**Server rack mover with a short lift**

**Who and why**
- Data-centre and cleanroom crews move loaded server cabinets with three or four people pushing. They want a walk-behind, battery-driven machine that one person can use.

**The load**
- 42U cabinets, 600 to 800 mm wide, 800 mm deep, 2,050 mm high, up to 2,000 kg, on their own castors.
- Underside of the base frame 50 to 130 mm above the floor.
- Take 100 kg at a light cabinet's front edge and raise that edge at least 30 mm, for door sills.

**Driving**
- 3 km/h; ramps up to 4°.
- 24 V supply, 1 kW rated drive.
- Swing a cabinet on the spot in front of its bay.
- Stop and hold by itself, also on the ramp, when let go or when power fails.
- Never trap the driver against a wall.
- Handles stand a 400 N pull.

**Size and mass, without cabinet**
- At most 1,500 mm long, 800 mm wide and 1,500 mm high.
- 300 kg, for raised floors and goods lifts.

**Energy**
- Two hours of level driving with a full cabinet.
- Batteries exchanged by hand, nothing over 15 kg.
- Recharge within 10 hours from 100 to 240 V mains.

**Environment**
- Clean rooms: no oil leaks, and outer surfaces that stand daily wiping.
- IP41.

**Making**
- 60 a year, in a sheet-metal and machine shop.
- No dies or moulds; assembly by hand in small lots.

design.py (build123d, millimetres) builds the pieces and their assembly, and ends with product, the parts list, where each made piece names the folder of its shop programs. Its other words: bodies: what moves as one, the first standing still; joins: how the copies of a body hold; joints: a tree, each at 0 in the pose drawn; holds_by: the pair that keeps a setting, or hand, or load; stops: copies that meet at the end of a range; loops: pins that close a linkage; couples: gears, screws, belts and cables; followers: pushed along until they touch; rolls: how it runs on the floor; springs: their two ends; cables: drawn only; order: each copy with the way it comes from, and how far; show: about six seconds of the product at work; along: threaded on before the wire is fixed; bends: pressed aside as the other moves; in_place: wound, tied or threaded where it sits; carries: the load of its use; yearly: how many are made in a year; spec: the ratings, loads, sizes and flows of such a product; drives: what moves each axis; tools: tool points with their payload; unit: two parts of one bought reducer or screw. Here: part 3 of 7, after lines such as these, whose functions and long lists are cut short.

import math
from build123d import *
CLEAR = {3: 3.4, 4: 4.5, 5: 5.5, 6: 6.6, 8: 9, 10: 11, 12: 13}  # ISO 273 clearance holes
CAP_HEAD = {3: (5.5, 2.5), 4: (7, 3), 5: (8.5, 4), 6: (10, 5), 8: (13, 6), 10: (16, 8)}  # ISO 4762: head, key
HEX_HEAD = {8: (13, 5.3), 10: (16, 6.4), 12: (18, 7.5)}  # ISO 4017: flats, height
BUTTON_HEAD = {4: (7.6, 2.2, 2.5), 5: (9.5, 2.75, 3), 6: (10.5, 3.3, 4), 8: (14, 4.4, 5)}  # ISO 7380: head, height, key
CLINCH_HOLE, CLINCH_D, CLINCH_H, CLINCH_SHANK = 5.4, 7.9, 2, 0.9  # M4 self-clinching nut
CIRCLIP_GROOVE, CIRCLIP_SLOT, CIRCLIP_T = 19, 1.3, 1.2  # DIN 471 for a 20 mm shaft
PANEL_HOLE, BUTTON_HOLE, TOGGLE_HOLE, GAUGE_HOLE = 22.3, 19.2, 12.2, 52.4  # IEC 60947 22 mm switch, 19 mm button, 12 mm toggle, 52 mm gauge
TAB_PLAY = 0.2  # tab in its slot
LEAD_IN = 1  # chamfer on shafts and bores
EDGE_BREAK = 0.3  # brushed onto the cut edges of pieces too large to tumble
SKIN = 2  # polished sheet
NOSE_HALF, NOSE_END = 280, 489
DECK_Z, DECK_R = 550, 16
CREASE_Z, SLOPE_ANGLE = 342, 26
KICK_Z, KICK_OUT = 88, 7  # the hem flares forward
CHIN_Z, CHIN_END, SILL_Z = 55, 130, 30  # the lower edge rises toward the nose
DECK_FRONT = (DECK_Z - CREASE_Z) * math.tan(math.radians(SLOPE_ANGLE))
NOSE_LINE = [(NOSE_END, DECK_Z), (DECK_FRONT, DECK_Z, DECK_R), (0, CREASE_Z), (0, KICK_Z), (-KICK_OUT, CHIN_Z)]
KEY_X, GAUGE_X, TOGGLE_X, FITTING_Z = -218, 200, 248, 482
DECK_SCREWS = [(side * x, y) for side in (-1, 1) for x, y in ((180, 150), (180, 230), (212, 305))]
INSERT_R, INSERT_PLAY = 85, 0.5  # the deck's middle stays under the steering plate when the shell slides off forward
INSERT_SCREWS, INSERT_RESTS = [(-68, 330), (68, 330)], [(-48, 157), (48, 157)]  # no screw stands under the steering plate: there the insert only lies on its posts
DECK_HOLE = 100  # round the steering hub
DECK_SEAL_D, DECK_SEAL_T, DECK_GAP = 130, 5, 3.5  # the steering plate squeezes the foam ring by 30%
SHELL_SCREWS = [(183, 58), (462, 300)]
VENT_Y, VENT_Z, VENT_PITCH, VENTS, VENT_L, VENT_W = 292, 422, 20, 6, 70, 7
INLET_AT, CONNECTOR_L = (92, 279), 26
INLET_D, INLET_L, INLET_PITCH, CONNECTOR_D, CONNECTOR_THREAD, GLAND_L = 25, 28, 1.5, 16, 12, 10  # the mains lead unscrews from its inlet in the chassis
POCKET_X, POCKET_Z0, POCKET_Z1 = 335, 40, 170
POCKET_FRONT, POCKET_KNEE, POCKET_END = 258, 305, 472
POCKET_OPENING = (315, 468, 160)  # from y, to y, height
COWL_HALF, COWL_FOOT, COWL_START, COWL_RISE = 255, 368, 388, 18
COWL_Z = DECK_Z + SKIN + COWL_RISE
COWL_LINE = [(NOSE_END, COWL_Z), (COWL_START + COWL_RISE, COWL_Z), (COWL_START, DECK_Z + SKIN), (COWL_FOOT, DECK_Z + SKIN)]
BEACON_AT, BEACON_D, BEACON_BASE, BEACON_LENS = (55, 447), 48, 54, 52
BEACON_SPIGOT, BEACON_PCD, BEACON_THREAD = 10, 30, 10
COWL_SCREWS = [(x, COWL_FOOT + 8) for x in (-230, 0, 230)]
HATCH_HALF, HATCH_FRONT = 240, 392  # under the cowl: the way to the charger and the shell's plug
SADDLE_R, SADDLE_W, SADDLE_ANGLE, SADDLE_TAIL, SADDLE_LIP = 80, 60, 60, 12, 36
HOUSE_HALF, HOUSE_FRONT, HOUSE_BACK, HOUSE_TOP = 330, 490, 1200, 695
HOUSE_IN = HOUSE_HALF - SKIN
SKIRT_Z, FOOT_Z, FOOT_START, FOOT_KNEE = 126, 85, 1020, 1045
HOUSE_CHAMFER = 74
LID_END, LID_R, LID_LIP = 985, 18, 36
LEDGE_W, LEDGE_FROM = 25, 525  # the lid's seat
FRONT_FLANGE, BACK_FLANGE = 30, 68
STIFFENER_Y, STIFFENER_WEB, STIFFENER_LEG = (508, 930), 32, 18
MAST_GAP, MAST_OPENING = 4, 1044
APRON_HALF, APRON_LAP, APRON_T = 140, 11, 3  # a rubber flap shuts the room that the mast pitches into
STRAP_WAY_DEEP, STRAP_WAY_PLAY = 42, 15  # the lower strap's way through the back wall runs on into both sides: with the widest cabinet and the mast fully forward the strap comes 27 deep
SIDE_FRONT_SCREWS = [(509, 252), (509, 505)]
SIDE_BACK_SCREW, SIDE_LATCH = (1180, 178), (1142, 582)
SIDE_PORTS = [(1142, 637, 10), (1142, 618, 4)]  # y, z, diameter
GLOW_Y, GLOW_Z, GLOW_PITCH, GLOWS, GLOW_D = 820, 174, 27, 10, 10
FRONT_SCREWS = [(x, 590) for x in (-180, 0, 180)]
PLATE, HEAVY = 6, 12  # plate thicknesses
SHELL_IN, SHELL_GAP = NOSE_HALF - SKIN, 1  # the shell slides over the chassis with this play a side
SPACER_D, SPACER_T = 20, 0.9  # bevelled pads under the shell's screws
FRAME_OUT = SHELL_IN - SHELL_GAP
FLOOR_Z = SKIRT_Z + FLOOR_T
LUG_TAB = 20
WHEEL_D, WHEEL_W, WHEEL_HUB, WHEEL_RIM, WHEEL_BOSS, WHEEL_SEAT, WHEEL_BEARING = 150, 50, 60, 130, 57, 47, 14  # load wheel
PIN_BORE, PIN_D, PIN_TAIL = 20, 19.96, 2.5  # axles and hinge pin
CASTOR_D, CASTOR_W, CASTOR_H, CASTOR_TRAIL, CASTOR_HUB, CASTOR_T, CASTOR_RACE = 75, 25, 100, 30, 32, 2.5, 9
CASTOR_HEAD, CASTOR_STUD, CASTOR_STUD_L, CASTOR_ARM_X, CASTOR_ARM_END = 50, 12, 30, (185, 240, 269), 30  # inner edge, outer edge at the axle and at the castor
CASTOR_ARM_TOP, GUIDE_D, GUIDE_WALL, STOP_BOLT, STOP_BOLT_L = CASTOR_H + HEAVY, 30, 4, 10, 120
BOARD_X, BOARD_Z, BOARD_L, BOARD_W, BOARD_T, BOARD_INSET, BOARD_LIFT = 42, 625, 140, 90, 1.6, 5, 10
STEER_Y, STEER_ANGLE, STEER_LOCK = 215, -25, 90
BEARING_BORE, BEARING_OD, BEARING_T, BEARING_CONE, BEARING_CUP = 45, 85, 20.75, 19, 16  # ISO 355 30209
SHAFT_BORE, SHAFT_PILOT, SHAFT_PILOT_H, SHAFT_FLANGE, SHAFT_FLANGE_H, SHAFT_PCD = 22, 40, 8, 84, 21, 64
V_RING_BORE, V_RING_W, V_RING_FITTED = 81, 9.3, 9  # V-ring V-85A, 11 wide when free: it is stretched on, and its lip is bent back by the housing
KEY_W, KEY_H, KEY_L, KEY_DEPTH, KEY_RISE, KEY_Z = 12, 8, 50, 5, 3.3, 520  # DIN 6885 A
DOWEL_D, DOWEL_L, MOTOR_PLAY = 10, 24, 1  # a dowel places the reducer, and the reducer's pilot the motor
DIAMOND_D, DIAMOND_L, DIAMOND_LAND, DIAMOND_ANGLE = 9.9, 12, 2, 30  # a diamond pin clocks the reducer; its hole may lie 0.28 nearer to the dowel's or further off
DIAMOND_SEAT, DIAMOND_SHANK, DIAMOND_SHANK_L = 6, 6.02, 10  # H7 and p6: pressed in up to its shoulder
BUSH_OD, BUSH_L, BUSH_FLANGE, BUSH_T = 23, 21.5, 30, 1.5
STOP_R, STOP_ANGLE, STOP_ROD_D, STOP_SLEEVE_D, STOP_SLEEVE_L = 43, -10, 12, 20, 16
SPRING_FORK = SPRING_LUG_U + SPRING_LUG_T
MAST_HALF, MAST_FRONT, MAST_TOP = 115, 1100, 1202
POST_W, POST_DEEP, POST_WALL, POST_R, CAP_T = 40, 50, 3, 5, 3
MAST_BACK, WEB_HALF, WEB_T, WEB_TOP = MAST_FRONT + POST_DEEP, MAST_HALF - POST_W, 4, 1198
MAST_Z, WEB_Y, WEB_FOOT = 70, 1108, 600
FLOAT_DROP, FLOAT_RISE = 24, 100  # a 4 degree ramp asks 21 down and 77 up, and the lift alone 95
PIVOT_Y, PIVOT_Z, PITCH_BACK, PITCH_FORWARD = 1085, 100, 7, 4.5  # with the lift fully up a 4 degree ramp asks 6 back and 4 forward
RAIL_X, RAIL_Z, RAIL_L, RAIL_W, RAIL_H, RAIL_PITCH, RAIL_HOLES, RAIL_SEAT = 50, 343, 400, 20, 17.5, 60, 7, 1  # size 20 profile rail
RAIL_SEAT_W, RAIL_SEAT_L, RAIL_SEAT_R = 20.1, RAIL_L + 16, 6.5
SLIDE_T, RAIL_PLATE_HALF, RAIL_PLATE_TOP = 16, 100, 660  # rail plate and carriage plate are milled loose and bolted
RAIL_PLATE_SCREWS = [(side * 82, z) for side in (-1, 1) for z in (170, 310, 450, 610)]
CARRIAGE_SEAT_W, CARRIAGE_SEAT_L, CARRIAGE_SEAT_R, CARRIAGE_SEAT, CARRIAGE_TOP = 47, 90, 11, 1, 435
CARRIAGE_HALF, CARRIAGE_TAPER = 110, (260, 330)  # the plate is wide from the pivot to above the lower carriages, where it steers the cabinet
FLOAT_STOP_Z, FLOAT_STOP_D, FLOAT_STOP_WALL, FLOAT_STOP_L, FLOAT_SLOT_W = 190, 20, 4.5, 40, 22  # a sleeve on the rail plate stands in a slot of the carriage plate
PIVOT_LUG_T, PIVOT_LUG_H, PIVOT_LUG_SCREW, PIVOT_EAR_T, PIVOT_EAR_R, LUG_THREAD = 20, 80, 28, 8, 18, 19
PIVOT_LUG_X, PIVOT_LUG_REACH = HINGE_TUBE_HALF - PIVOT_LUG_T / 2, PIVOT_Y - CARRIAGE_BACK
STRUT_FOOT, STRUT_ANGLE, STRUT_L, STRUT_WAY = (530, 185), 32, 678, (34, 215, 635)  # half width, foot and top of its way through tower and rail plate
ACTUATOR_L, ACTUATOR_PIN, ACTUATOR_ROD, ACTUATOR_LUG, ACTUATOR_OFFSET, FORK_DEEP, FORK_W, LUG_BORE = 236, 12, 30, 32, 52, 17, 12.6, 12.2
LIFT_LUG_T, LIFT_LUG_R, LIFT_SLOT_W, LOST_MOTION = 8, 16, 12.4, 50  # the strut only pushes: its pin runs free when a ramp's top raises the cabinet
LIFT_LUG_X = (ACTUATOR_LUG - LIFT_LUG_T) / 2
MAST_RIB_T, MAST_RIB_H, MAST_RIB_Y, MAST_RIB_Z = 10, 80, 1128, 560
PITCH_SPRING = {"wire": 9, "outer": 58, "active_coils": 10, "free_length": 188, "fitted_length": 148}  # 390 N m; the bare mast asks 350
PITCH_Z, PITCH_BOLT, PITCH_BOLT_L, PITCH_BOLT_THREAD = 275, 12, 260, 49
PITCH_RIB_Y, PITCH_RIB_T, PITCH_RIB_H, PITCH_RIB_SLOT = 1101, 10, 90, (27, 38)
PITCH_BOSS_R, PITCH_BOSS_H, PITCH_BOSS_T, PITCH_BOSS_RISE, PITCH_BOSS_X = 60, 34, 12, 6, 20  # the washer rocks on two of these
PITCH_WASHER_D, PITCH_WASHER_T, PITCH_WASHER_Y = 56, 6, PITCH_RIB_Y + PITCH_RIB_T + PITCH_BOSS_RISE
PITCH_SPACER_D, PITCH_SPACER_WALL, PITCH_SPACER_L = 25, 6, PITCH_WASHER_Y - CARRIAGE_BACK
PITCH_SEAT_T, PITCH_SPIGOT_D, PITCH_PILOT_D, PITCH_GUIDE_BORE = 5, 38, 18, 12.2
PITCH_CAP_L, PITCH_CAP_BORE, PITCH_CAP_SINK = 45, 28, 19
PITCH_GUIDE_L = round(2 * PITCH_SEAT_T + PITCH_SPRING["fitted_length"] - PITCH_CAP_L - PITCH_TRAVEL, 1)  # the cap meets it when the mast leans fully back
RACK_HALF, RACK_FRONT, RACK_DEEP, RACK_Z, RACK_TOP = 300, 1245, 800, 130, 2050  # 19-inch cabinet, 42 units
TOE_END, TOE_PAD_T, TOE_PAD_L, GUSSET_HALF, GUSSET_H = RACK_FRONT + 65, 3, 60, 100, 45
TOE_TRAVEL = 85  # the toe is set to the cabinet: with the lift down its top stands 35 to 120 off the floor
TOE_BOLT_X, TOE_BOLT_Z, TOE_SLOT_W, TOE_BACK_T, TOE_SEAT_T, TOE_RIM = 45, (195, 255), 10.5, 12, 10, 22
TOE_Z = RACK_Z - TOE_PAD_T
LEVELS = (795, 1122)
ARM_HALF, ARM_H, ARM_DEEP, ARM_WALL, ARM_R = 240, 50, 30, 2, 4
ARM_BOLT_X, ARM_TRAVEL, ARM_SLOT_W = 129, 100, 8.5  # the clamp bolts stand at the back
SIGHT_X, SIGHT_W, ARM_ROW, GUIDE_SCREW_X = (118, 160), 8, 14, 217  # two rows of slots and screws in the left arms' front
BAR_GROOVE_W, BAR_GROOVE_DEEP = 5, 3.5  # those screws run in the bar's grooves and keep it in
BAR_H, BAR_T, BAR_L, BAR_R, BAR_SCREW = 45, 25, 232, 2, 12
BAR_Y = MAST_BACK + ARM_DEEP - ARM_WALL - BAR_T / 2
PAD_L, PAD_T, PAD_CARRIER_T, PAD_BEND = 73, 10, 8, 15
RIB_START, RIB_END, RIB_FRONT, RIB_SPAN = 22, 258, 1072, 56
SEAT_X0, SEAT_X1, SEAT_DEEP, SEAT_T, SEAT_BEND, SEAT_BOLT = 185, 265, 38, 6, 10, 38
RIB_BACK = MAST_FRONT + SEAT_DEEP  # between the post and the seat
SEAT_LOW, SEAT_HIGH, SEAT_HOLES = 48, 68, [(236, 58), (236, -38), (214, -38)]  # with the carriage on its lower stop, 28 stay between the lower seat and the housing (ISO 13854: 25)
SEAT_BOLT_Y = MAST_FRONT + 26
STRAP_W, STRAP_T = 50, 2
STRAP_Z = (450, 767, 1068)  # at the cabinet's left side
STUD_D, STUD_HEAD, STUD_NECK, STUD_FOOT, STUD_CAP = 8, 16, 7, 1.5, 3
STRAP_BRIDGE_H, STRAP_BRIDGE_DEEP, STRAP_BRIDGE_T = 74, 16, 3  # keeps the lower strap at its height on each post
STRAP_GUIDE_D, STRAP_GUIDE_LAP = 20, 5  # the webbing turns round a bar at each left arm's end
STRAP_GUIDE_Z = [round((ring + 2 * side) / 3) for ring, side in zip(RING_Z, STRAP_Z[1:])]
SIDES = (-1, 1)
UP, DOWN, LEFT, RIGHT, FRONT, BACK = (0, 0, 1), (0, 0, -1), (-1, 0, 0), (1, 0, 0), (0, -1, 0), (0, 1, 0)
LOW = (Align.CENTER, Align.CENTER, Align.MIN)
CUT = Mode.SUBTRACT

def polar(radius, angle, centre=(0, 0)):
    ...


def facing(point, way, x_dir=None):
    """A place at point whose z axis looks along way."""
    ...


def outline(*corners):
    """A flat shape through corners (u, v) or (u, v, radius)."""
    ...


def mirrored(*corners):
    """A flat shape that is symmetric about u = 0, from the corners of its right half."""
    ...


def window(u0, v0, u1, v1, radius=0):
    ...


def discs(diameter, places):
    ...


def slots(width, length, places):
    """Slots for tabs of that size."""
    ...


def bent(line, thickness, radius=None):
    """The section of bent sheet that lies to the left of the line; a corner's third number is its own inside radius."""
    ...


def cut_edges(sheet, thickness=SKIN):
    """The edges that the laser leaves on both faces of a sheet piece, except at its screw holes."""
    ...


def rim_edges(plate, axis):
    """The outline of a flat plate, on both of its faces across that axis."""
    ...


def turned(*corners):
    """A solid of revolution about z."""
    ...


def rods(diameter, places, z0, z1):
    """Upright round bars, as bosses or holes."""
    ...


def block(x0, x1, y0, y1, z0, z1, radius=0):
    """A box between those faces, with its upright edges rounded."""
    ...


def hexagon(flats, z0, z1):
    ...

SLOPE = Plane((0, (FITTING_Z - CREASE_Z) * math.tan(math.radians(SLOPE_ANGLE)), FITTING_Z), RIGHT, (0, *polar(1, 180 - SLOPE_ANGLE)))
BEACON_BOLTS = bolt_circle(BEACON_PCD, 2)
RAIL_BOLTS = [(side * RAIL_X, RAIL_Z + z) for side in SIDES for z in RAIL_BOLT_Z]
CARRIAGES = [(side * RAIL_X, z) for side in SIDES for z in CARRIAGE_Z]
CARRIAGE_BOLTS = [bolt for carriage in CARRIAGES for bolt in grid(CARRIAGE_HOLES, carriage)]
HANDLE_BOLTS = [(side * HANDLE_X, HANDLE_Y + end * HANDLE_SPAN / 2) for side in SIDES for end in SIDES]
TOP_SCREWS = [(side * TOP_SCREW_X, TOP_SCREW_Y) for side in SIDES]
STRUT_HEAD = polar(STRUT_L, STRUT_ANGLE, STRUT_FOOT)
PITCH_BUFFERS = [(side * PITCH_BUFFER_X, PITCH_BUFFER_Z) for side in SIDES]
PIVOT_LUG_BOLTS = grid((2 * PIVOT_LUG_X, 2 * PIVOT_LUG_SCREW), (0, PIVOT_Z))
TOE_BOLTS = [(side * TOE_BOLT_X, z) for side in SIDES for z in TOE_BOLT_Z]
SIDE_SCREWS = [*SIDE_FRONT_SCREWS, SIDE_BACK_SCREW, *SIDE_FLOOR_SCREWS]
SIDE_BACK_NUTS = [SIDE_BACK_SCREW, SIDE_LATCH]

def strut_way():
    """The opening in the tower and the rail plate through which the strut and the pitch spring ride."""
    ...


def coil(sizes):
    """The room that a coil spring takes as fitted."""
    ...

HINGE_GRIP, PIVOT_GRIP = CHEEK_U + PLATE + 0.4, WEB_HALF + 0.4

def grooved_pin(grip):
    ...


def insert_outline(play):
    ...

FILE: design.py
def make_nose_panel(edge_break=EDGE_BREAK):
    with BuildPart() as panel:
        with BuildSketch(Plane.YZ):
            add(bent(NOSE_LINE, SKIN))
        extrude(amount=SHELL_IN, both=True)
        with BuildSketch(Plane.XY.offset(DECK_Z)):
            add(insert_outline(INSERT_PLAY))
            add(discs(CLEAR[5], DECK_SCREWS))
            add(window(-HATCH_HALF, HATCH_FRONT, HATCH_HALF, NOSE_END + 20, 10))
            add(discs(CLINCH_HOLE, COWL_SCREWS[::2]))
        extrude(amount=-SKIN, mode=CUT)
        with BuildSketch(SLOPE):
            add(discs(PANEL_HOLE, [(KEY_X, 0)]))
            add(discs(GAUGE_HOLE, [(GAUGE_X, 0)]))
            add(discs(TOGGLE_HOLE, [(TOGGLE_X, 0)]))
        extrude(amount=-SKIN, mode=CUT)
        if edge_break:
            chamfer(cut_edges(panel.part), edge_break)
    return panel.part


def make_deck_insert():
    with BuildPart() as insert:
        with BuildSketch():
            add(insert_outline(0))
            add(discs(DECK_HOLE, [(0, STEER_Y)]), mode=CUT)
            add(discs(CLEAR[5], INSERT_SCREWS), mode=CUT)
            add(discs(CLINCH_HOLE, [COWL_SCREWS[1]]), mode=CUT)
        extrude(amount=-SKIN)
    return insert.part


def nose_side(with_inlet, edge_break):
    start, end, height = POCKET_OPENING
    with BuildPart() as side:
        with BuildSketch(Plane.YZ):
            add(outline(NOSE_LINE[0], (DECK_FRONT, DECK_Z, DECK_R + SKIN), (0, CREASE_Z, 2 * SKIN), (0, KICK_Z, SKIN), NOSE_LINE[-1], (CHIN_END, SILL_Z),
                        (start, SILL_Z, 3), (start, height, 8), (end, height, 8), (end, POCKET_Z0, 3), (NOSE_END, POCKET_Z0, 3)))
            with Locations((VENT_Y, VENT_Z)):
                with GridLocations(1, VENT_PITCH, 1, VENTS):
                    SlotOverall(VENT_L, VENT_W, mode=CUT)
            add(discs(CLEAR[5], SHELL_SCREWS), mode=CUT)
            if with_inlet:
                add(discs(INLET_D - 1, [INLET_AT]), mode=CUT)
        extrude(amount=SKIN / 2, both=True)
        if edge_break:
            chamfer(cut_edges(side.part), edge_break)
    return side.part


def make_left_nose_side(edge_break=EDGE_BREAK):
    return nose_side(True, edge_break)


def make_right_nose_side(edge_break=EDGE_BREAK):
    return nose_side(False, edge_break)


POCKET_OUT = POCKET_X - NOSE_HALF
POCKET_LEAD = 14  # flat on which the wall lies against the shell
POCKET_LINE = [(SKIN, POCKET_FRONT - POCKET_LEAD), (SKIN, POCKET_FRONT), (POCKET_OUT, POCKET_KNEE), (POCKET_OUT, POCKET_END), (0, POCKET_END)]
POCKET_H = POCKET_Z1 - POCKET_Z0 - SKIN


def make_pocket_wall():
    with BuildPart() as wall:
        with BuildSketch():
            add(bent(POCKET_LINE, SKIN))
        extrude(amount=POCKET_H / 2, both=True)
    return wall.part


def make_pocket_top():
    with BuildPart() as top:
        with BuildSketch():
            add(outline((0, POCKET_FRONT), (SKIN, POCKET_FRONT), (POCKET_OUT, POCKET_KNEE, 2 * SKIN), (POCKET_OUT, POCKET_END, 2 * SKIN), (0, POCKET_END)))
        extrude(amount=SKIN / 2, both=True)
    return top.part

def make_cowl(edge_break=EDGE_BREAK):
    with BuildPart() as cowl:
        with BuildSketch(Plane.YZ):
            add(bent(COWL_LINE, SKIN))
        extrude(amount=COWL_HALF, both=True)
        with BuildSketch(Plane.XY.offset(DECK_Z)):
            add(discs(CLEAR[4], COWL_SCREWS))
            with Locations(BEACON_AT):
                Circle(BEACON_SPIGOT / 2 + 1)
                add(discs(CLEAR[4], BEACON_BOLTS))
        extrude(amount=COWL_Z - DECK_Z, mode=CUT)
        if edge_break:
            chamfer(cut_edges(cowl.part), edge_break)
    return cowl.part


def make_cowl_end():
    with BuildPart() as end:
        with BuildSketch(Plane.YZ):
            add(outline(COWL_LINE[0], (*COWL_LINE[1], 2 * SKIN), COWL_LINE[2], (COWL_START, DECK_Z), (NOSE_END, DECK_Z)))
        extrude(amount=SKIN / 2, both=True)
    return end.part


def make_cable_saddle():
    """An arch about the x axis, with a straight tail at each end."""
    with BuildPart() as saddle:
        with BuildSketch(Plane.YZ):
            tail = polar(SADDLE_TAIL, -SADDLE_ANGLE, polar(SADDLE_R, 90 - SADDLE_ANGLE))
            add(bent([tail, (0, SADDLE_R / math.cos(math.radians(SADDLE_ANGLE))), (-tail[0], tail[1])], SKIN, SADDLE_R - SKIN))
        extrude(amount=SADDLE_W / 2, both=True)
    return saddle.part


def make_saddle_lip():
    with BuildPart() as lip:
        with BuildSketch(Plane.YZ):
            with BuildLine():
                inner, outer = polar(SADDLE_R - SKIN, 90 - SADDLE_ANGLE), polar(SADDLE_R + 8, 90 - SADDLE_ANGLE)
                ThreePointArc(inner, (0, SADDLE_R - SKIN), (-inner[0], inner[1]))
                ThreePointArc(outer, (0, SADDLE_R + SADDLE_LIP), (-outer[0], outer[1]))
                for side in SIDES:
                    Line((side * inner[0], inner[1]), (side * outer[0], outer[1]))
            make_face()
        extrude(amount=SKIN / 2, both=True)
    return lip.part


def make_deck_seal():
    with BuildPart() as seal:
        with BuildSketch():
            Circle(DECK_SEAL_D / 2)
            Circle(DECK_HOLE / 2 + 1, mode=CUT)
        extrude(amount=DECK_SEAL_T)
    return seal.part


# ================================================================ battery housing
LID_Z = HOUSE_TOP - SKIN
RELIEF = SKIN + 1  # bend relief


def make_housing_front(edge_break=EDGE_BREAK):
    flange, top = HOUSE_FRONT + FRONT_FLANGE, LID_Z - LID_R
    with BuildPart() as wall:
        with BuildSketch(Plane.XY.offset(SKIRT_Z)):
            add(bent([(-HOUSE_IN, flange), (-HOUSE_IN, HOUSE_FRONT), (HOUSE_IN, HOUSE_FRONT), (HOUSE_IN, flange)], SKIN))
        extrude(amount=top - SKIRT_Z)
        with BuildSketch(Plane.XZ.offset(-HOUSE_FRONT)):
            add(window(-FRAME_OUT - 1, 0, FRAME_OUT + 1, DECK_Z - 10, 5))
            add(discs(CLEAR[4], FRONT_SCREWS))
        extrude(amount=-SKIN, mode=CUT)
        with BuildSketch(Plane.YZ):
            add(discs(CLINCH_HOLE, SIDE_FRONT_SCREWS))
        extrude(amount=HOUSE_IN, both=True, mode=CUT)
        if edge_break:
            chamfer(cut_edges(wall.part), edge_break)
    return wall.part


def strap_way():
    """The opening in the housing's back and sides through which the lower strap rides."""
    reach = STRAP_W / 2 + STRAP_WAY_PLAY
    return window(HOUSE_BACK - STRAP_WAY_DEEP, STRAP_Z[0] - FLOAT_DROP - reach, HOUSE_BACK + STRAP_WAY_DEEP, STRAP_Z[0] + FLOAT_RISE + reach, 4)


def make_right_housing_side(edge_break=EDGE_BREAK):
    """Its outer face lies on x = 0."""
    ledge_end, bend = LID_END - 8, LID_Z - 2 * SKIN
    with BuildPart() as side:
        with BuildSketch(Plane.YZ):
            add(outline((HOUSE_FRONT, SKIRT_Z, 3), (FOOT_START, SKIRT_Z, 6), (FOOT_KNEE, FOOT_Z, 6), (HOUSE_BACK, FOOT_Z, 6), (HOUSE_BACK, HOUSE_TOP - HOUSE_CHAMFER, 2 * SKIN),
                        (HOUSE_BACK - HOUSE_CHAMFER, HOUSE_TOP, 2 * SKIN), (LID_END + 2, HOUSE_TOP), (LID_END + 2, LID_Z), (HOUSE_FRONT, LID_Z, LID_R)))
            add(window(LEDGE_FROM - RELIEF, bend - SKIN, ledge_end + RELIEF, HOUSE_TOP), mode=CUT)
            add(strap_way(), mode=CUT)
            add(discs(CLEAR[4], [*SIDE_SCREWS, SIDE_LATCH]), mode=CUT)
            for y, z, diameter in SIDE_PORTS:
                add(discs(diameter, [(y, z)]), mode=CUT)
            with Locations((GLOW_Y, GLOW_Z)):
                with GridLocations(GLOW_PITCH, 1, GLOWS, 1):
                    Circle(GLOW_D / 2, mode=CUT)
        extrude(amount=-SKIN)
        with BuildSketch(Plane.XZ.offset(-LEDGE_FROM)):
            add(bent([(0, bend - SKIN), (0, LID_Z), (-LEDGE_W, LID_Z)], SKIN))
        extrude(amount=LEDGE_FROM - ledge_end)
        if edge_break:
            chamfer(cut_edges(side.part), edge_break)
    return side.part


def make_left_housing_side(edge_break=EDGE_BREAK):
    return mirror(make_right_housing_side(edge_break), about=Plane.YZ)


def make_housing_back(edge_break=EDGE_BREAK):
    knee, flange = HOUSE_TOP - HOUSE_CHAMFER, HOUSE_BACK - BACK_FLANGE
    flange_top, bend = knee - 14, HOUSE_IN - 2 * SKIN
    with BuildPart() as back:
        with BuildSketch(Plane.YZ):
            add(bent([(HOUSE_BACK, FOOT_Z + 6), (HOUSE_BACK, knee), (HOUSE_BACK - HOUSE_CHAMFER, HOUSE_TOP), (LID_END + 2, HOUSE_TOP)], SKIN))
        extrude(amount=HOUSE_IN, both=True)
        for side in SIDES:
            add(block(side * (bend - SKIN), side * HOUSE_HALF, flange, HOUSE_BACK, 0, flange_top + RELIEF), mode=CUT)
        with BuildSketch(Plane.XY.offset(FOOT_Z + 6)):
            add(bent([(HOUSE_IN, flange), (HOUSE_IN, HOUSE_BACK), (-HOUSE_IN, HOUSE_BACK), (-HOUSE_IN, flange)], SKIN))
        extrude(amount=flange_top - FOOT_Z - 6)
        add(block(-MAST_HALF - MAST_GAP, MAST_HALF + MAST_GAP, MAST_OPENING, HOUSE_BACK + 20, 0, HOUSE_TOP, 5), mode=CUT)
        with BuildSketch(Plane.YZ):
            add(strap_way())
        extrude(amount=HOUSE_IN, both=True, mode=CUT)
        add(rods(CLEAR[4], TOP_SCREWS, LID_Z, HOUSE_TOP), mode=CUT)
        with BuildSketch(Plane.YZ):
            add(discs(CLINCH_HOLE, SIDE_BACK_NUTS))
        extrude(amount=HOUSE_IN, both=True, mode=CUT)
        if edge_break:
            chamfer(cut_edges(back.part), edge_break)
    return back.part


def make_mast_apron():
    with BuildPart() as apron:
        with BuildSketch():
            add(window(-APRON_HALF, MAST_OPENING - APRON_LAP, APRON_HALF, MAST_FRONT - 1, 3))
            for side in SIDES:
                add(window(side * (MAST_HALF + MAST_GAP - 2), MAST_OPENING, side * (MAST_HALF + MAST_GAP), MAST_FRONT), mode=CUT)
        extrude(amount=-APRON_T)
    return apron.part


def make_lid(edge_break=EDGE_BREAK):
    with BuildPart() as lid:
        with BuildSketch(Plane.YZ):
            add(bent([(LID_END, HOUSE_TOP), (HOUSE_FRONT - SKIN, HOUSE_TOP), (HOUSE_FRONT - SKIN, HOUSE_TOP - LID_LIP)], SKIN, LID_R))
        extrude(amount=HOUSE_HALF, both=True)
        add(rods(CLEAR[6], HANDLE_BOLTS, LID_Z, HOUSE_TOP), mode=CUT)
        if edge_break:
            chamfer(cut_edges(lid.part), edge_break)
    return lid.part


def make_lid_stiffener():
    """It drops between the ledges and behind the electrics plate, and so locates the lid."""
    with BuildPart() as stiffener:
        with BuildSketch(Plane.YZ):
            add(bent([(STIFFENER_WEB, 0), (0, 0), (0, -STIFFENER_LEG)], SKIN))
        extrude(amount=HOUSE_HALF - LEDGE_W - 1, both=True)
    return stiffener.part


# ================================================================ lift
def make_rail_plate():
    """It stands on the floor and is screwed to the tower with the whole lift on it."""
    with BuildPart() as plate:
        with BuildSketch(Plane.XZ):
            add(window(-RAIL_PLATE_HALF, FLOOR_Z, RAIL_PLATE_HALF, RAIL_PLATE_TOP, 5))
            add(strut_way(), mode=CUT)
            add(discs(8, RAIL_PLATE_SCREWS), mode=CUT)
            add(discs(5, RAIL_BOLTS), mode=CUT)
            add(discs(10, [(0, FLOAT_STOP_Z)]), mode=CUT)
        extrude(amount=-SLIDE_T)
        with BuildSketch(Plane.XZ.offset(-SLIDE_T)):  # milled seats for the size 20 rails
            with Locations(*[(side * RAIL_X, RAIL_Z) for side in SIDES]):
                RectangleRounded(RAIL_SEAT_W, RAIL_SEAT_L, RAIL_SEAT_R)
        extrude(amount=RAIL_SEAT, mode=CUT)
    return plate.part


def make_carriage_plate(edge_break=EDGE_BREAK):
    wide, narrow = CARRIAGE_TAPER
    with BuildPart() as plate:
        with BuildSketch(Plane.XZ):
            add(mirrored((CARRIAGE_HALF, PIVOT_Z - PIVOT_LUG_H / 2, 5), (CARRIAGE_HALF, wide, 20), (WEB_HALF, narrow, 20), (WEB_HALF, CARRIAGE_TOP, 5)))
            with Locations((0, FLOAT_STOP_Z + (FLOAT_DROP - FLOAT_RISE) / 2)):
                SlotOverall(FLOAT_DROP + FLOAT_RISE + FLOAT_STOP_D, FLOAT_SLOT_W, rotation=90, mode=CUT)
            add(discs(CLEAR[5], CARRIAGE_BOLTS), mode=CUT)
            add(discs(6, PITCH_BUFFERS), mode=CUT)
            add(discs(CLEAR[8], PIVOT_LUG_BOLTS), mode=CUT)
            add(discs(PITCH_PILOT_D, [(0, PITCH_Z)]), mode=CUT)
        extrude(amount=-SLIDE_T)
        with BuildSketch(Plane.XZ):
            with Locations(*CARRIAGES):
                RectangleRounded(CARRIAGE_SEAT_W, CARRIAGE_SEAT_L, CARRIAGE_SEAT_R)
        extrude(amount=-CARRIAGE_SEAT, mode=CUT)
        if edge_break:
            chamfer(rim_edges(plate.part, Axis.Y), edge_break)
    return plate.part


def make_pivot_lug():
    """About its bush. Two carry the mast, and two the castors' axle."""
    reach, half = PIVOT_LUG_REACH, PIVOT_LUG_H / 2
    with BuildPart() as lug:
        with BuildSketch(Plane.YZ):
            add(outline((-reach, -half), (2, -half, 6), (reach, -12, 10), (reach, 12, 10), (2, half, 6), (-reach, half)))
            Circle(BUSH_OD / 2, mode=CUT)
        extrude(amount=PIVOT_LUG_T / 2, both=True)
        with Locations(*[facing((0, -reach, end * PIVOT_LUG_SCREW), BACK) for end in SIDES]):
            Cylinder(4, LUG_THREAD, align=LOW, mode=CUT)
    return lug.part


def make_pivot_pin():
    return grooved_pin(PIVOT_GRIP)


def make_pitch_spring():
    return coil(PITCH_SPRING)


PITCH_SEAT = [(PITCH_SPRING["outer"] / 2, 0, 0.5), (PITCH_SPRING["outer"] / 2, PITCH_SEAT_T, 0.5), (PITCH_SPIGOT_D / 2, PITCH_SEAT_T)]
PITCH_CAP = [*PITCH_SEAT, (PITCH_SPIGOT_D / 2, PITCH_CAP_L, LEAD_IN), (CLEAR[PITCH_BOLT] / 2, PITCH_CAP_L), (CLEAR[PITCH_BOLT] / 2, PITCH_CAP_SINK), (PITCH_CAP_BORE / 2, PITCH_CAP_SINK), (PITCH_CAP_BORE / 2, 0, 0.5)]
PITCH_GUIDE = [((PITCH_PILOT_D - 0.1) / 2, 1 - SLIDE_T, LEAD_IN), ((PITCH_PILOT_D - 0.1) / 2, 0), *PITCH_SEAT, (PITCH_SPIGOT_D / 2, PITCH_GUIDE_L, LEAD_IN),
               (PITCH_GUIDE_BORE / 2, PITCH_GUIDE_L, 0.5), (PITCH_GUIDE_BORE / 2, 1 - SLIDE_T, 0.5)]


def make_pitch_guide():
    """The spring's seat on the carriage plate. The bolt slides in it."""
    with BuildPart() as guide:
        add(turned(*PITCH_GUIDE))
    return guide.part


def make_pitch_cap():
    with BuildPart() as cap:
        add(turned(*PITCH_CAP))
    return cap.part


def sawn_tube(diameter, wall, length):
    with BuildPart() as tube:
        Cylinder(diameter / 2, length)
        Cylinder(diameter / 2 - wall, length, mode=CUT)
    return tube.part


def make_pitch_spacer():
    return sawn_tube(PITCH_SPACER_D, PITCH_SPACER_WALL, PITCH_SPACER_L)


def make_pitch_washer():
    return make_washer(CLEAR[PITCH_BOLT], PITCH_WASHER_D, PITCH_WASHER_T)


def make_float_stop():
    return sawn_tube(FLOAT_STOP_D, FLOAT_STOP_WALL, FLOAT_STOP_L)


# ================================================================ mast
def make_mast_post():
    with BuildPart() as post:
        with BuildSketch():
            RectangleRounded(POST_W, POST_DEEP, POST_R)
            RectangleRounded(POST_W - 2 * POST_WALL, POST_DEEP - 2 * POST_WALL, POST_R - POST_WALL, mode=CUT)
        extrude(amount=MAST_TOP - MAST_Z)
        chamfer(post.edges().group_by(Axis.Z)[0] + post.faces().sort_by(Axis.Z)[-1].outer_wire().edges(), EDGE_BREAK)
    return post.part


def make_post_cap():
    with BuildPart() as cap:
        with BuildSketch():
            RectangleRounded(POST_W, POST_DEEP, POST_R)
        extrude(amount=CAP_T)
    return cap.part


def make_mast_web(edge_break=EDGE_BREAK):
    with BuildPart() as web:
        with BuildSketch(Plane.XZ):
            add(window(-WEB_HALF, WEB_FOOT, WEB_HALF, WEB_TOP))
        extrude(amount=-WEB_T)
        if edge_break:
            chamfer(cut_edges(web.part, WEB_T), edge_break)
    return web.part


def make_mast_rib():
    """Between the posts; the strut pushes on it."""
    with BuildPart() as rib:
        with BuildSketch(Plane.XZ):
            Rectangle(2 * WEB_HALF, MAST_RIB_H)
            add(slots(LIFT_LUG_T, LUG_TAB, [(side * LIFT_LUG_X, 0) for side in SIDES]), mode=CUT)
        extrude(amount=-MAST_RIB_T)
    return rib.part


def make_lift_lug():
    """About the strut's upper pin, which bears on the upper end of the slot."""
    rib, middle = MAST_RIB_Y - STRUT_HEAD[0], MAST_RIB_Z - STRUT_HEAD[1]
    far, slack = polar(-LOST_MOTION, STRUT_ANGLE), (LIFT_SLOT_W - ACTUATOR_PIN) / 2
    with BuildPart() as lug:
        with BuildSketch(Plane.YZ):
            add(discs(2 * LIFT_LUG_R, [far]))
            add(outline(polar(LIFT_LUG_R, -90, far), (rib, middle + 6 - MAST_RIB_H / 2), (rib, middle + LUG_TAB), polar(LIFT_LUG_R, 90 + STRUT_ANGLE, far)))
            with Locations((rib, middle)):
                Rectangle(2 * (MAST_RIB_T - 2), LUG_TAB)
            with Locations(polar(-LOST_MOTION / 2 - slack, STRUT_ANGLE)):
                SlotCenterToCenter(LOST_MOTION, LIFT_SLOT_W, rotation=STRUT_ANGLE, mode=CUT)
        extrude(amount=LIFT_LUG_T / 2, both=True)
    return lug.part


def make_pitch_rib():
    """Between the posts, about the pitch bolt."""
    with BuildPart() as rib:
        with BuildSketch(Plane.XZ):
            add(window(-WEB_HALF, -PITCH_RIB_H / 3, WEB_HALF, 2 * PITCH_RIB_H / 3))
            with Locations((0, 2)):
                SlotOverall(PITCH_RIB_SLOT[1], PITCH_RIB_SLOT[0], rotation=90, mode=CUT)
        extrude(amount=-PITCH_RIB_T)
    return rib.part


def make_pitch_boss():
    with BuildPart() as boss:
        with BuildSketch(Plane.YZ):
            add(discs(2 * PITCH_BOSS_R, [(PITCH_BOSS_RISE - PITCH_BOSS_R, 0)]))
            add(window(0, -PITCH_BOSS_H / 2, PITCH_BOSS_R, PITCH_BOSS_H / 2), mode=Mode.INTERSECT)
        extrude(amount=PITCH_BOSS_T / 2, both=True)
    return boss.part


def make_pivot_ear():
    """About the pivot pin."""
    seat, foot = MAST_BACK - TOE_SEAT_T - PIVOT_Y, MAST_Z - PIVOT_Z
    with BuildPart() as ear:
        with BuildSketch(Plane.YZ):
            Circle(PIVOT_EAR_R)
            add(outline(polar(PIVOT_EAR_R, 240), (MAST_FRONT - PIVOT_Y, foot, 10), (seat, foot), (seat, 50), (MAST_FRONT - PIVOT_Y, 50, 10), polar(PIVOT_EAR_R, 150)))
            Circle(PIN_BORE / 2, mode=CUT)
        extrude(amount=PIVOT_EAR_T / 2, both=True)
    return ear.part


def make_toe_seat():
    with BuildPart() as seat:
        with BuildSketch(Plane.XZ):
            add(window(-WEB_HALF, MAST_Z, WEB_HALF, TOE_BOLT_Z[1] + TOE_RIM))
            add(discs(10, TOE_BOLTS), mode=CUT)
            add(discs(PITCH_WASHER_D + 10, [(0, PITCH_Z)]), mode=CUT)
        extrude(amount=TOE_SEAT_T)
    return seat.part


def make_toe_back():
    low, high = TOE_BOLT_Z[0], TOE_BOLT_Z[1] + TOE_TRAVEL
    with BuildPart() as back:
        with BuildSketch(Plane.XZ):
            add(mirrored((MAST_HALF, TOE_Z), (MAST_HALF, low, 20), (TOE_BOLT_X + TOE_RIM, high + TOE_RIM, 15)))
            with Locations(*[(side * TOE_BOLT_X, (low + high) / 2) for side in SIDES]):  # the M10 bolts meet their ends
                SlotOverall(high - low + 10.2, TOE_SLOT_W, rotation=90, mode=CUT)
        extrude(amount=-TOE_BACK_T)
    return back.part


def make_toe_plate():
    with BuildPart() as toe:
        with BuildSketch():
            add(mirrored((MAST_HALF, MAST_BACK), (MAST_HALF, TOE_END, 20)))
        extrude(amount=-HEAVY)
    return toe.part


def make_toe_gusset():
    """Its web pushes the cabinet's base frame, about level with the pivot."""
    root, heel = MAST_BACK + TOE_BACK_T, RACK_FRONT - PAD_T
    with BuildPart() as gusset:
        with BuildSketch():
            add(bent([(GUSSET_HALF, root), (GUSSET_HALF, heel), (-GUSSET_HALF, heel), (-GUSSET_HALF, root)], PLATE))
        extrude(amount=GUSSET_H)
    return gusset.part


def make_heel_pad():
    with BuildPart() as pad:
        with BuildSketch(Plane.XZ):
            add(window(2 * PLATE - GUSSET_HALF, TOE_PAD_T + 1, GUSSET_HALF - 2 * PLATE, GUSSET_H, 5))
        extrude(amount=PAD_T)
    return pad.part


def make_toe_pad():
    with BuildPart() as pad:
        with BuildSketch():
            RectangleRounded(2 * MAST_HALF - 10, TOE_PAD_L, 16)
        extrude(amount=TOE_PAD_T)
    return pad.part


def make_strap_bridge():
    deep, half = STRAP_BRIDGE_DEEP, STRAP_BRIDGE_H / 2
    with BuildPart() as bridge:
        with BuildSketch(Plane.YZ):
            add(bent([(0, half), (-deep, half), (-deep, -half), (0, -half)], STRAP_BRIDGE_T))
        extrude(amount=POST_W / 2 - POST_R, both=True)
    return bridge.part


ARM_SLOT_L = ARM_TRAVEL + 8.2  # the M8 clamp bolt meets its ends


def make_arm_tube():
    with BuildPart() as tube:
        with BuildSketch(Plane.YZ):
            RectangleRounded(ARM_DEEP, ARM_H, ARM_R)
            RectangleRounded(ARM_DEEP - 2 * ARM_WALL, ARM_H - 2 * ARM_WALL, ARM_R - ARM_WALL, mode=CUT)
        extrude(amount=ARM_HALF, both=True)
        with BuildSketch(Plane.XZ.offset(-ARM_DEEP / 2)):
            with Locations(*[(side * (ARM_BOLT_X + ARM_TRAVEL / 2), 0) for side in SIDES]):
                SlotOverall(ARM_SLOT_L, ARM_SLOT_W)
        extrude(amount=ARM_WALL, mode=CUT)
        with BuildSketch(Plane.XZ.offset(ARM_DEEP / 2)):
            with Locations(*[(-sum(SIGHT_X) / 2, row * ARM_ROW) for row in SIDES]):
                SlotOverall(SIGHT_X[1] - SIGHT_X[0], SIGHT_W)
            add(discs(4, [(-GUIDE_SCREW_X, row * ARM_ROW) for row in SIDES]))
        extrude(amount=-ARM_WALL, mode=CUT)
    return tube.part


BAR_THREAD = 16
BAR_GROOVE_X, BAR_GROOVE_L = GUIDE_SCREW_X - ARM_HALF - ARM_TRAVEL / 2, ARM_TRAVEL + 2 * BAR_GROOVE_W


def make_arm_bar():
    """Its outer end lies on x = 0."""
    with BuildPart() as bar:
        with BuildSketch(Plane.YZ):
            RectangleRounded(BAR_T, BAR_H, BAR_R)
        extrude(amount=-BAR_L)
        with BuildSketch(Plane.YZ):
            add(discs(6, [(0, side * BAR_SCREW) for side in SIDES]))
        extrude(amount=-BAR_THREAD, mode=CUT)
        with Locations(facing((ARM_BOLT_X - ARM_HALF, 0, 0), FRONT)):
            Cylinder(4, BAR_T, mode=CUT)
        with BuildSketch(Plane.XZ.offset(BAR_T / 2)):
            with Locations(*[(BAR_GROOVE_X, row * ARM_ROW) for row in SIDES]):
                SlotOverall(BAR_GROOVE_L, BAR_GROOVE_W)
        extrude(amount=-BAR_GROOVE_DEEP, mode=CUT)
    return bar.part


def make_pad_carrier():
    face = RACK_FRONT - PAD_T - BAR_Y
    with BuildPart() as carrier:
        with BuildSketch():
            add(bent([(PAD_CARRIER_T, -BAR_T / 2), (PAD_CARRIER_T, face), (PAD_CARRIER_T - PAD_L, face)], PAD_CARRIER_T, PAD_BEND))
        extrude(amount=ARM_H / 2, both=True)
        with BuildSketch(Plane.YZ):
            add(discs(CLEAR[6], [(0, side * BAR_SCREW) for side in SIDES]))
        extrude(amount=PAD_CARRIER_T, mode=CUT)
    return carrier.part


STRAP_GUIDES = [(min(level - ARM_H / 2, z - STRAP_W / 2 - STRAP_GUIDE_LAP), max(level + ARM_H / 2, z + STRAP_W / 2 + STRAP_GUIDE_LAP)) for level, z in zip(LEVELS, STRAP_GUIDE_Z)]


def make_lower_strap_guide():
    return rods(STRAP_GUIDE_D, [(0, 0)], *STRAP_GUIDES[0])


def make_upper_strap_guide():
    return rods(STRAP_GUIDE_D, [(0, 0)], *STRAP_GUIDES[1])


PAD_FACE = PAD_L - PAD_CARRIER_T - PAD_BEND


def make_pad():
    with BuildPart() as pad:
        with BuildSketch(Plane.XZ):
            RectangleRounded(PAD_FACE, ARM_H, 5)
        extrude(amount=PAD_T)
    return pad.part


def make_winch_rib():
    with BuildPart() as rib:
        with BuildSketch():
            add(outline((RIB_START, WEB_Y), (RIB_START, WEB_Y - 6, 2), (WEB_HALF + 10, RIB_FRONT + 6, 40), (RIB_END, RIB_FRONT, 6), (RIB_END, MAST_FRONT),
                        (SEAT_X0, MAST_FRONT), (SEAT_X0, RIB_BACK), (MAST_HALF + TAB_PLAY, RIB_BACK), (MAST_HALF + TAB_PLAY, MAST_FRONT), (WEB_HALF, MAST_FRONT), (WEB_HALF, WEB_Y - 4), (WEB_HALF - 4, WEB_Y)))
        extrude(amount=PLATE / 2, both=True)
    return rib.part


def make_winch_web():
    with BuildPart() as web:
        with BuildSketch(Plane.XZ):
            add(window(MAST_HALF - 12, PLATE - RIB_SPAN / 2, RIB_END, RIB_SPAN / 2 - PLATE))
        extrude(amount=PLATE)
    return web.part


SEAT_BOLTS = [(SEAT_BOLT_Y - MAST_FRONT, side * SEAT_BOLT) for side in SIDES]


def make_winch_seat():
    with BuildPart() as seat:
        with BuildSketch(Plane.XY.offset(-SEAT_LOW)):
            add(bent([(SEAT_X0, SEAT_DEEP), (SEAT_X0, 0), (SEAT_X1, 0), (SEAT_X1, SEAT_DEEP)], SEAT_T, SEAT_BEND))
        extrude(amount=SEAT_LOW + SEAT_HIGH)
        with BuildSketch(Plane.XZ):
            add(discs(SEAT_T, SEAT_HOLES))
        extrude(amount=-SEAT_T, mode=CUT)
        with BuildSketch(Plane.YZ.offset(SEAT_X1)):
            add(discs(CLEAR[8], SEAT_BOLTS))
        extrude(amount=-SEAT_T, mode=CUT)
    return seat.part


STUD_H = STUD_FOOT + STUD_NECK + STUD_CAP
RING_STUD = [(0, 0), (STUD_HEAD / 2, 0), (STUD_HEAD / 2, STUD_H, LEAD_IN), (0, STUD_H)]


def make_ring_stud():
    with BuildPart() as stud:
        add(turned(*RING_STUD))
        add(turned((STUD_D / 2, STUD_FOOT), (STUD_HEAD, STUD_FOOT), (STUD_HEAD, STUD_FOOT + STUD_NECK), (STUD_D / 2, STUD_FOOT + STUD_NECK)), mode=CUT)
    return stud.part


# ================================================================ standard fasteners
def shank(d, length):
    return turned((0, -length), (d / 2, -length, min(0.12 * d, 0.6)), (d / 2, 0), (0, 0))


def make_cap_screw(d, length):
    """ISO 4762."""
    head, key = CAP_HEAD[d]
    with BuildPart() as screw:
        add(shank(d, length))
        add(turned((0, 0), (head / 2, 0), (head / 2, d, 0.1 * d), (0, d)))
        add(hexagon(key, 0.45 * d, d), mode=CUT)
    return screw.part


def make_button_screw(d, length):
    """ISO 7380."""
    head, height, key = BUTTON_HEAD[d]
    with BuildPart() as screw:
        with BuildSketch(Plane.XZ):
            with BuildLine():
                Polyline((0.2 * head, height), (0, height), (0, 0), (head / 2, 0), (head / 2, 0.15 * height))
                RadiusArc((0.2 * head, height), (head / 2, 0.15 * height), 0.55 * head)
            make_face()
        revolve(axis=Axis.Z)
        add(shank(d, length))
        add(hexagon(key, 0.4 * height, height), mode=CUT)
    return screw.part


def make_hex_bolt(d, length):
    """ISO 4017."""
    flats, height = HEX_HEAD[d]
    with BuildPart() as bolt:
        add(hexagon(flats, 0, height))
        add(shank(d, length))
    return bolt.part


def make_dowel():
    """ISO 2338."""
    with BuildPart() as dowel:
        add(turned((0, 0), (DOWEL_D / 2, 0, LEAD_IN), (DOWEL_D / 2, DOWEL_L, LEAD_IN), (0, DOWEL_L)))
    return dowel.part


def make_diamond_pin():
    """Its lands lie along x, square to the line to the dowel."""
    ridge = DIAMOND_LAND / 2 + math.sqrt(DIAMOND_D ** 2 - DIAMOND_LAND ** 2) / 2 * math.tan(math.radians(DIAMOND_ANGLE))
    tip, end = ridge / math.tan(math.radians(DIAMOND_ANGLE)), DIAMOND_L + DIAMOND_SHANK_L
    with BuildPart() as pin:
        add(turned((0, 0), (DIAMOND_D / 2, 0, LEAD_IN), (DIAMOND_D / 2, DIAMOND_L), (DIAMOND_SHANK / 2, DIAMOND_L), (DIAMOND_SHANK / 2, end, LEAD_IN), (0, end)))
        with BuildSketch():
            Circle(DOWEL_D)
            add(outline((tip, 0), (0, ridge), (-tip, 0), (0, -ridge)), mode=CUT)
        extrude(amount=DIAMOND_L, mode=CUT)
    return pin.part


def make_shell_spacer():
    with BuildPart() as spacer:
        add(turned((CLEAR[5] / 2, 0), (SPACER_D / 2, 0), (SPACER_D / 2, 0.1), (SPACER_D / 2 - 3, SPACER_T), (CLEAR[5] / 2, SPACER_T)))
    return spacer.part


def make_side_latch():
    with BuildPart() as latch:
        add(turned((0, 0), (7, 0), (6, 10, 1), (0, 10)))
        with BuildSketch(Plane.XZ):
            add(mirrored((6, 3), (17, 6, 2), (17, 15, 4), (4, 11)))
        extrude(amount=2, both=True)
        add(shank(4, 8))
    return latch.part


def make_set_screw(d, length):
    """ISO 4026."""
    with BuildPart() as screw:
        add(shank(d, length))
        add(hexagon(d / 2, 0, -d / 2), mode=CUT)
    return screw.part


def make_nut(d, flats, height):
    with BuildPart() as nut:
        add(hexagon(flats, 0, height))
        Cylinder(d / 2, height, align=LOW, mode=CUT)
    return nut.part


def make_ring_nut(d, outside, height):
    """A slotted round nut, as DIN 981."""
    with BuildPart() as nut:
        add(turned((d / 2, 0), (outside / 2, 0, 1), (outside / 2, height, 1), (d / 2, height)))
        with PolarLocations(outside / 2, 4):
            Box(4, 5, height, align=LOW, mode=CUT)
    return nut.part


def make_lock_nut(d, flats, height, overall):
    """ISO 10511."""
    with BuildPart() as nut:
        add(make_nut(d, flats, height))
        add(turned((d / 2, height), (0.47 * flats, height), (0.47 * flats, overall, 0.07 * flats), (d / 2, overall)))
    return nut.part

def make_flange_nut():
    """ISO 7043 M10."""
    with BuildPart() as nut:
        add(make_lock_nut(STOP_BOLT, 16, 10, 13.5))
        add(turned((STOP_BOLT / 2, 0), (10.9, 0), (10.9, 1.5), (STOP_BOLT / 2, 3.5)))
    return nut.part


def make_washer(bore, outside, thickness):
    with BuildPart() as washer:
        with BuildSketch():
            Circle(outside / 2)
            Circle(bore / 2, mode=CUT)
        extrude(amount=thickness)
    return washer.part


def make_clinch_nut():
    with BuildPart() as nut:
        add(turned((2, -CLINCH_SHANK), (CLINCH_HOLE / 2, -CLINCH_SHANK), (CLINCH_HOLE / 2, 0), (CLINCH_D / 2, 0), (CLINCH_D / 2, CLINCH_H), (2, CLINCH_H)))
    return nut.part


def make_circlip():
    """DIN 471 20 x 1.2."""
    inner = CIRCLIP_GROOVE / 2
    with BuildPart() as ring:
        with BuildSketch():
            add(discs(2 * inner + 4.2, [(0, 0.5)]))
            add(window(-5.8, -inner - 3, 5.8, 0, 1))
            Circle(inner, mode=CUT)
            add(window(-1.8, -2 * inner, 1.8, 0), mode=CUT)
            add(discs(2, [(side * 3.8, -inner - 1.2) for side in SIDES]), mode=CUT)
        extrude(amount=CIRCLIP_T)
    return ring.part


E_CLIP = {8: (6, 12, 0.7), 12: (9, 18.5, 1.1)}  # DIN 6799 by pin: groove, outside, thickness
SPRING_GRIP, ACTUATOR_GRIP = 2 * SPRING_FORK + 0.8, ACTUATOR_LUG + 0.4


def make_e_clip(pin):
    groove, outside, thickness = E_CLIP[pin]
    with BuildPart() as clip:
        with BuildSketch():
            Circle(outside / 2)
            Circle(groove / 2, mode=CUT)
            add(mirrored((0.42 * groove, 0), (0.42 * groove, -0.3 * groove), (0.6 * groove, -outside)), mode=CUT)
        extrude(amount=thickness)
    return clip.part


def make_clevis_pin(d, grip):
    """Headed pin with a groove for its E-clip."""
    groove, _, thickness = E_CLIP[d]
    slot = grip + thickness + 0.05
    with BuildPart() as pin:
        add(turned((0, 2.5), (d / 2 + 2, 2.5, 0.5), (d / 2 + 2, 0), (d / 2, 0), (d / 2, -grip), (groove / 2, -grip), (groove / 2, -slot), (d / 2, -slot), (d / 2, -slot - 2, 0.5), (0, -slot - 2)))
    return pin.part


def make_standoff():
    with BuildPart() as standoff:
        add(hexagon(5.5, 0, BOARD_LIFT))
        add(shank(3, 5))
        add(rods(3, [(0, 0)], BOARD_LIFT - 6, BOARD_LIFT), mode=CUT)
    return standoff.part


def make_parallel_key():
    with BuildPart() as key:
        with BuildSketch():
            SlotOverall(KEY_L, KEY_W)
        extrude(amount=KEY_H)
        chamfer(key.edges().group_by(Axis.Z)[-1], 0.5)
    return key.part


# ================================================================ bearings, wheels and springs
ROLLERS, ROLLER_D, ROLLER_LEAN, RACE_ANGLE, CONE_APEX, ROLLER_REACH = 19, 9.4, 13.06, 14.93, -129.4, 143.8  # inside of a 30209


def make_bearing_cup():
    small, large = (0.06 + (z - CONE_APEX) * math.tan(math.radians(RACE_ANGLE)) for z in (0, BEARING_CUP))
    with BuildPart() as cup:
        add(turned((small, 0), (BEARING_OD / 2, 0, 1.5), (BEARING_OD / 2, BEARING_CUP), (large, BEARING_CUP)))
    return cup.part


def make_bearing_cone():
    taper = math.radians(RACE_ANGLE - ROLLER_LEAN)
    length, low, high = 0.68 * BEARING_CONE, BEARING_T - 0.87 * BEARING_CONE, BEARING_T - 0.19 * BEARING_CONE
    small, large = (0.1 + (z - CONE_APEX) * math.tan(math.radians(ROLLER_LEAN) - taper) for z in (low, high))
    with BuildPart() as cone:
        add(turned((BEARING_BORE / 2, BEARING_T - BEARING_CONE), (small + 0.12 * ROLLER_D, BEARING_T - BEARING_CONE), (small + 0.12 * ROLLER_D, low), (small, low), (large, high),
                   (large + 0.35 * ROLLER_D, high), (large + 0.35 * ROLLER_D, BEARING_T), (BEARING_BORE / 2, BEARING_T, 1.5)))
        with Locations(*[Rot(0, 0, 360 * k / ROLLERS) * Pos(0, 0, CONE_APEX) * Rot(0, ROLLER_LEAN, 0) * Pos(0, 0, ROLLER_REACH) for k in range(ROLLERS)]):
            Cone((ROLLER_REACH - length / 2) * math.tan(taper), (ROLLER_REACH + length / 2) * math.tan(taper), length)
    return cone.part


def make_lip_seal(bore, outside, width):
    """DIN 3760 type A, its open side up."""
    r = bore / 2
    with BuildPart() as seal:
        add(turned((r + 2, 0), (outside / 2, 0, 0.5), (outside / 2, width), (outside / 2 - 2.5, width), (outside / 2 - 2.5, 2.5), (r + 3.5, 2.5), (r + 3.5, width - 1), (r + 1, width - 1), (r - 0.3, width - 2.5)))
    return seal.part


def make_v_ring():
    """It grips the shaft's flange, and its lip runs on the housing's end."""
    r, bore = SHAFT_FLANGE / 2, V_RING_BORE / 2
    with BuildPart() as ring:
        add(turned((bore, 0), (r + 5, 0), (r + 6, 5.5), (r + 2.5, 5.8), (r + 7, V_RING_W - 1.2), (r + 6.5, V_RING_W), (r, 7), (bore, 7)))
    return ring.part


def make_hinge_bush():
    outside, bore = (BUSH_OD + 0.08) / 2, (PIN_BORE + 0.14) / 2  # pressed into its reamed seat, the bore closes to 20.05
    with BuildPart() as bush:
        add(turned((bore, BUSH_T - BUSH_L), (outside, BUSH_T - BUSH_L, 0.7), (outside, 0), (BUSH_FLANGE / 2, 0), (BUSH_FLANGE / 2, BUSH_T), (bore, BUSH_T, 0.4)))
    return bush.part


def make_stop_sleeve():
    with BuildPart() as sleeve:
        add(turned((STOP_ROD_D / 2 - 0.2, 0), (STOP_SLEEVE_D / 2, 0, 1), (STOP_SLEEVE_D / 2, STOP_SLEEVE_L, 1), (STOP_ROD_D / 2 - 0.2, STOP_SLEEVE_L)))
    return sleeve.part


def make_load_wheel():
    inside = WHEEL_RIM / 2 - 6
    with BuildPart() as centre:
        Cylinder(WHEEL_RIM / 2, WHEEL_W)
        Cylinder(inside, WHEEL_W, mode=CUT)
        Cylinder(inside + 1, 6)
        with PolarLocations((inside + WHEEL_BOSS / 2) / 2, 6):
            Box(inside - WHEEL_BOSS / 2 + 2, 5, 0.7 * WHEEL_W)
        Cylinder(WHEEL_BOSS / 2, WHEEL_HUB - 1)
        Cylinder(WHEEL_SEAT / 2 - 2, WHEEL_HUB, mode=CUT)
        for side in SIDES:
            add(rods(WHEEL_SEAT + 0.04, [(0, 0)], side * (WHEEL_HUB / 2 - WHEEL_BEARING - 0.5), side * WHEEL_HUB / 2), mode=CUT)
    return centre.part


def make_tread(outside, inside, width):
    with BuildPart() as tread:
        Cylinder(outside / 2, width)
        fillet(tread.edges().filter_by(GeomType.CIRCLE), width / 15)
        Cylinder(inside / 2, width, mode=CUT)
    return tread.part


def make_load_wheel_bearings():
    with BuildPart() as bearings:
        Cylinder(PIN_BORE / 2 + 2.5, WHEEL_HUB)
        with Locations(*[(0, 0, side * ((WHEEL_HUB - WHEEL_BEARING) / 2 - 0.5)) for side in SIDES]):
            Cylinder(WHEEL_SEAT / 2, WHEEL_BEARING - 0.6)
        Cylinder(PIN_BORE / 2, WHEEL_HUB, mode=CUT)
    return bearings.part


CASTOR_AXLE_Z, CASTOR_CROWN = CASTOR_D / 2 - CASTOR_H, -CASTOR_T - CASTOR_RACE


def make_castor_stem():
    floor = CASTOR_CROWN - CASTOR_T - 0.2
    with BuildPart() as stem:
        add(rods(CASTOR_HEAD, [(0, 0)], -CASTOR_T, 0))
        with Locations(facing((0, 0, 0), DOWN)):
            add(shank(CASTOR_STUD, CASTOR_STUD_L))
        add(turned((0, -CASTOR_T), (18, -CASTOR_T), (23, -CASTOR_T - 4.3), (5, -CASTOR_T - 4.3), (5, floor), (7.5, floor), (5, floor - 2.5), (0, floor - 2.5)))  # upper race and king pin
    return stem.part


def make_castor_fork():
    half = CASTOR_HUB / 2 + CASTOR_T
    with BuildPart() as fork:
        with BuildSketch(Plane.XZ):
            add(bent([(half, -CASTOR_H), (half, CASTOR_CROWN), (-half, CASTOR_CROWN), (-half, -CASTOR_H)], CASTOR_T))
        extrude(amount=CASTOR_D, both=True)
        with BuildSketch(Plane.YZ):
            add(outline((-25, CASTOR_CROWN), (-25, CASTOR_CROWN - 10), (CASTOR_TRAIL - 2, CASTOR_AXLE_Z - 14, 6), (CASTOR_TRAIL + 14, CASTOR_AXLE_Z - 6, 6), (25, CASTOR_CROWN)))
        extrude(amount=CASTOR_D, both=True, mode=Mode.INTERSECT)
        add(turned((0, CASTOR_CROWN), (25, CASTOR_CROWN), (23, CASTOR_CROWN + 4.5), (0, CASTOR_CROWN + 4.5)))  # lower race
        add(rods(10.2, [(0, 0)], CASTOR_CROWN - CASTOR_T, 0), mode=CUT)
        with Locations(facing((0, CASTOR_TRAIL, CASTOR_AXLE_Z), RIGHT)):
            Cylinder(4, 2 * half + 6)
    return fork.part
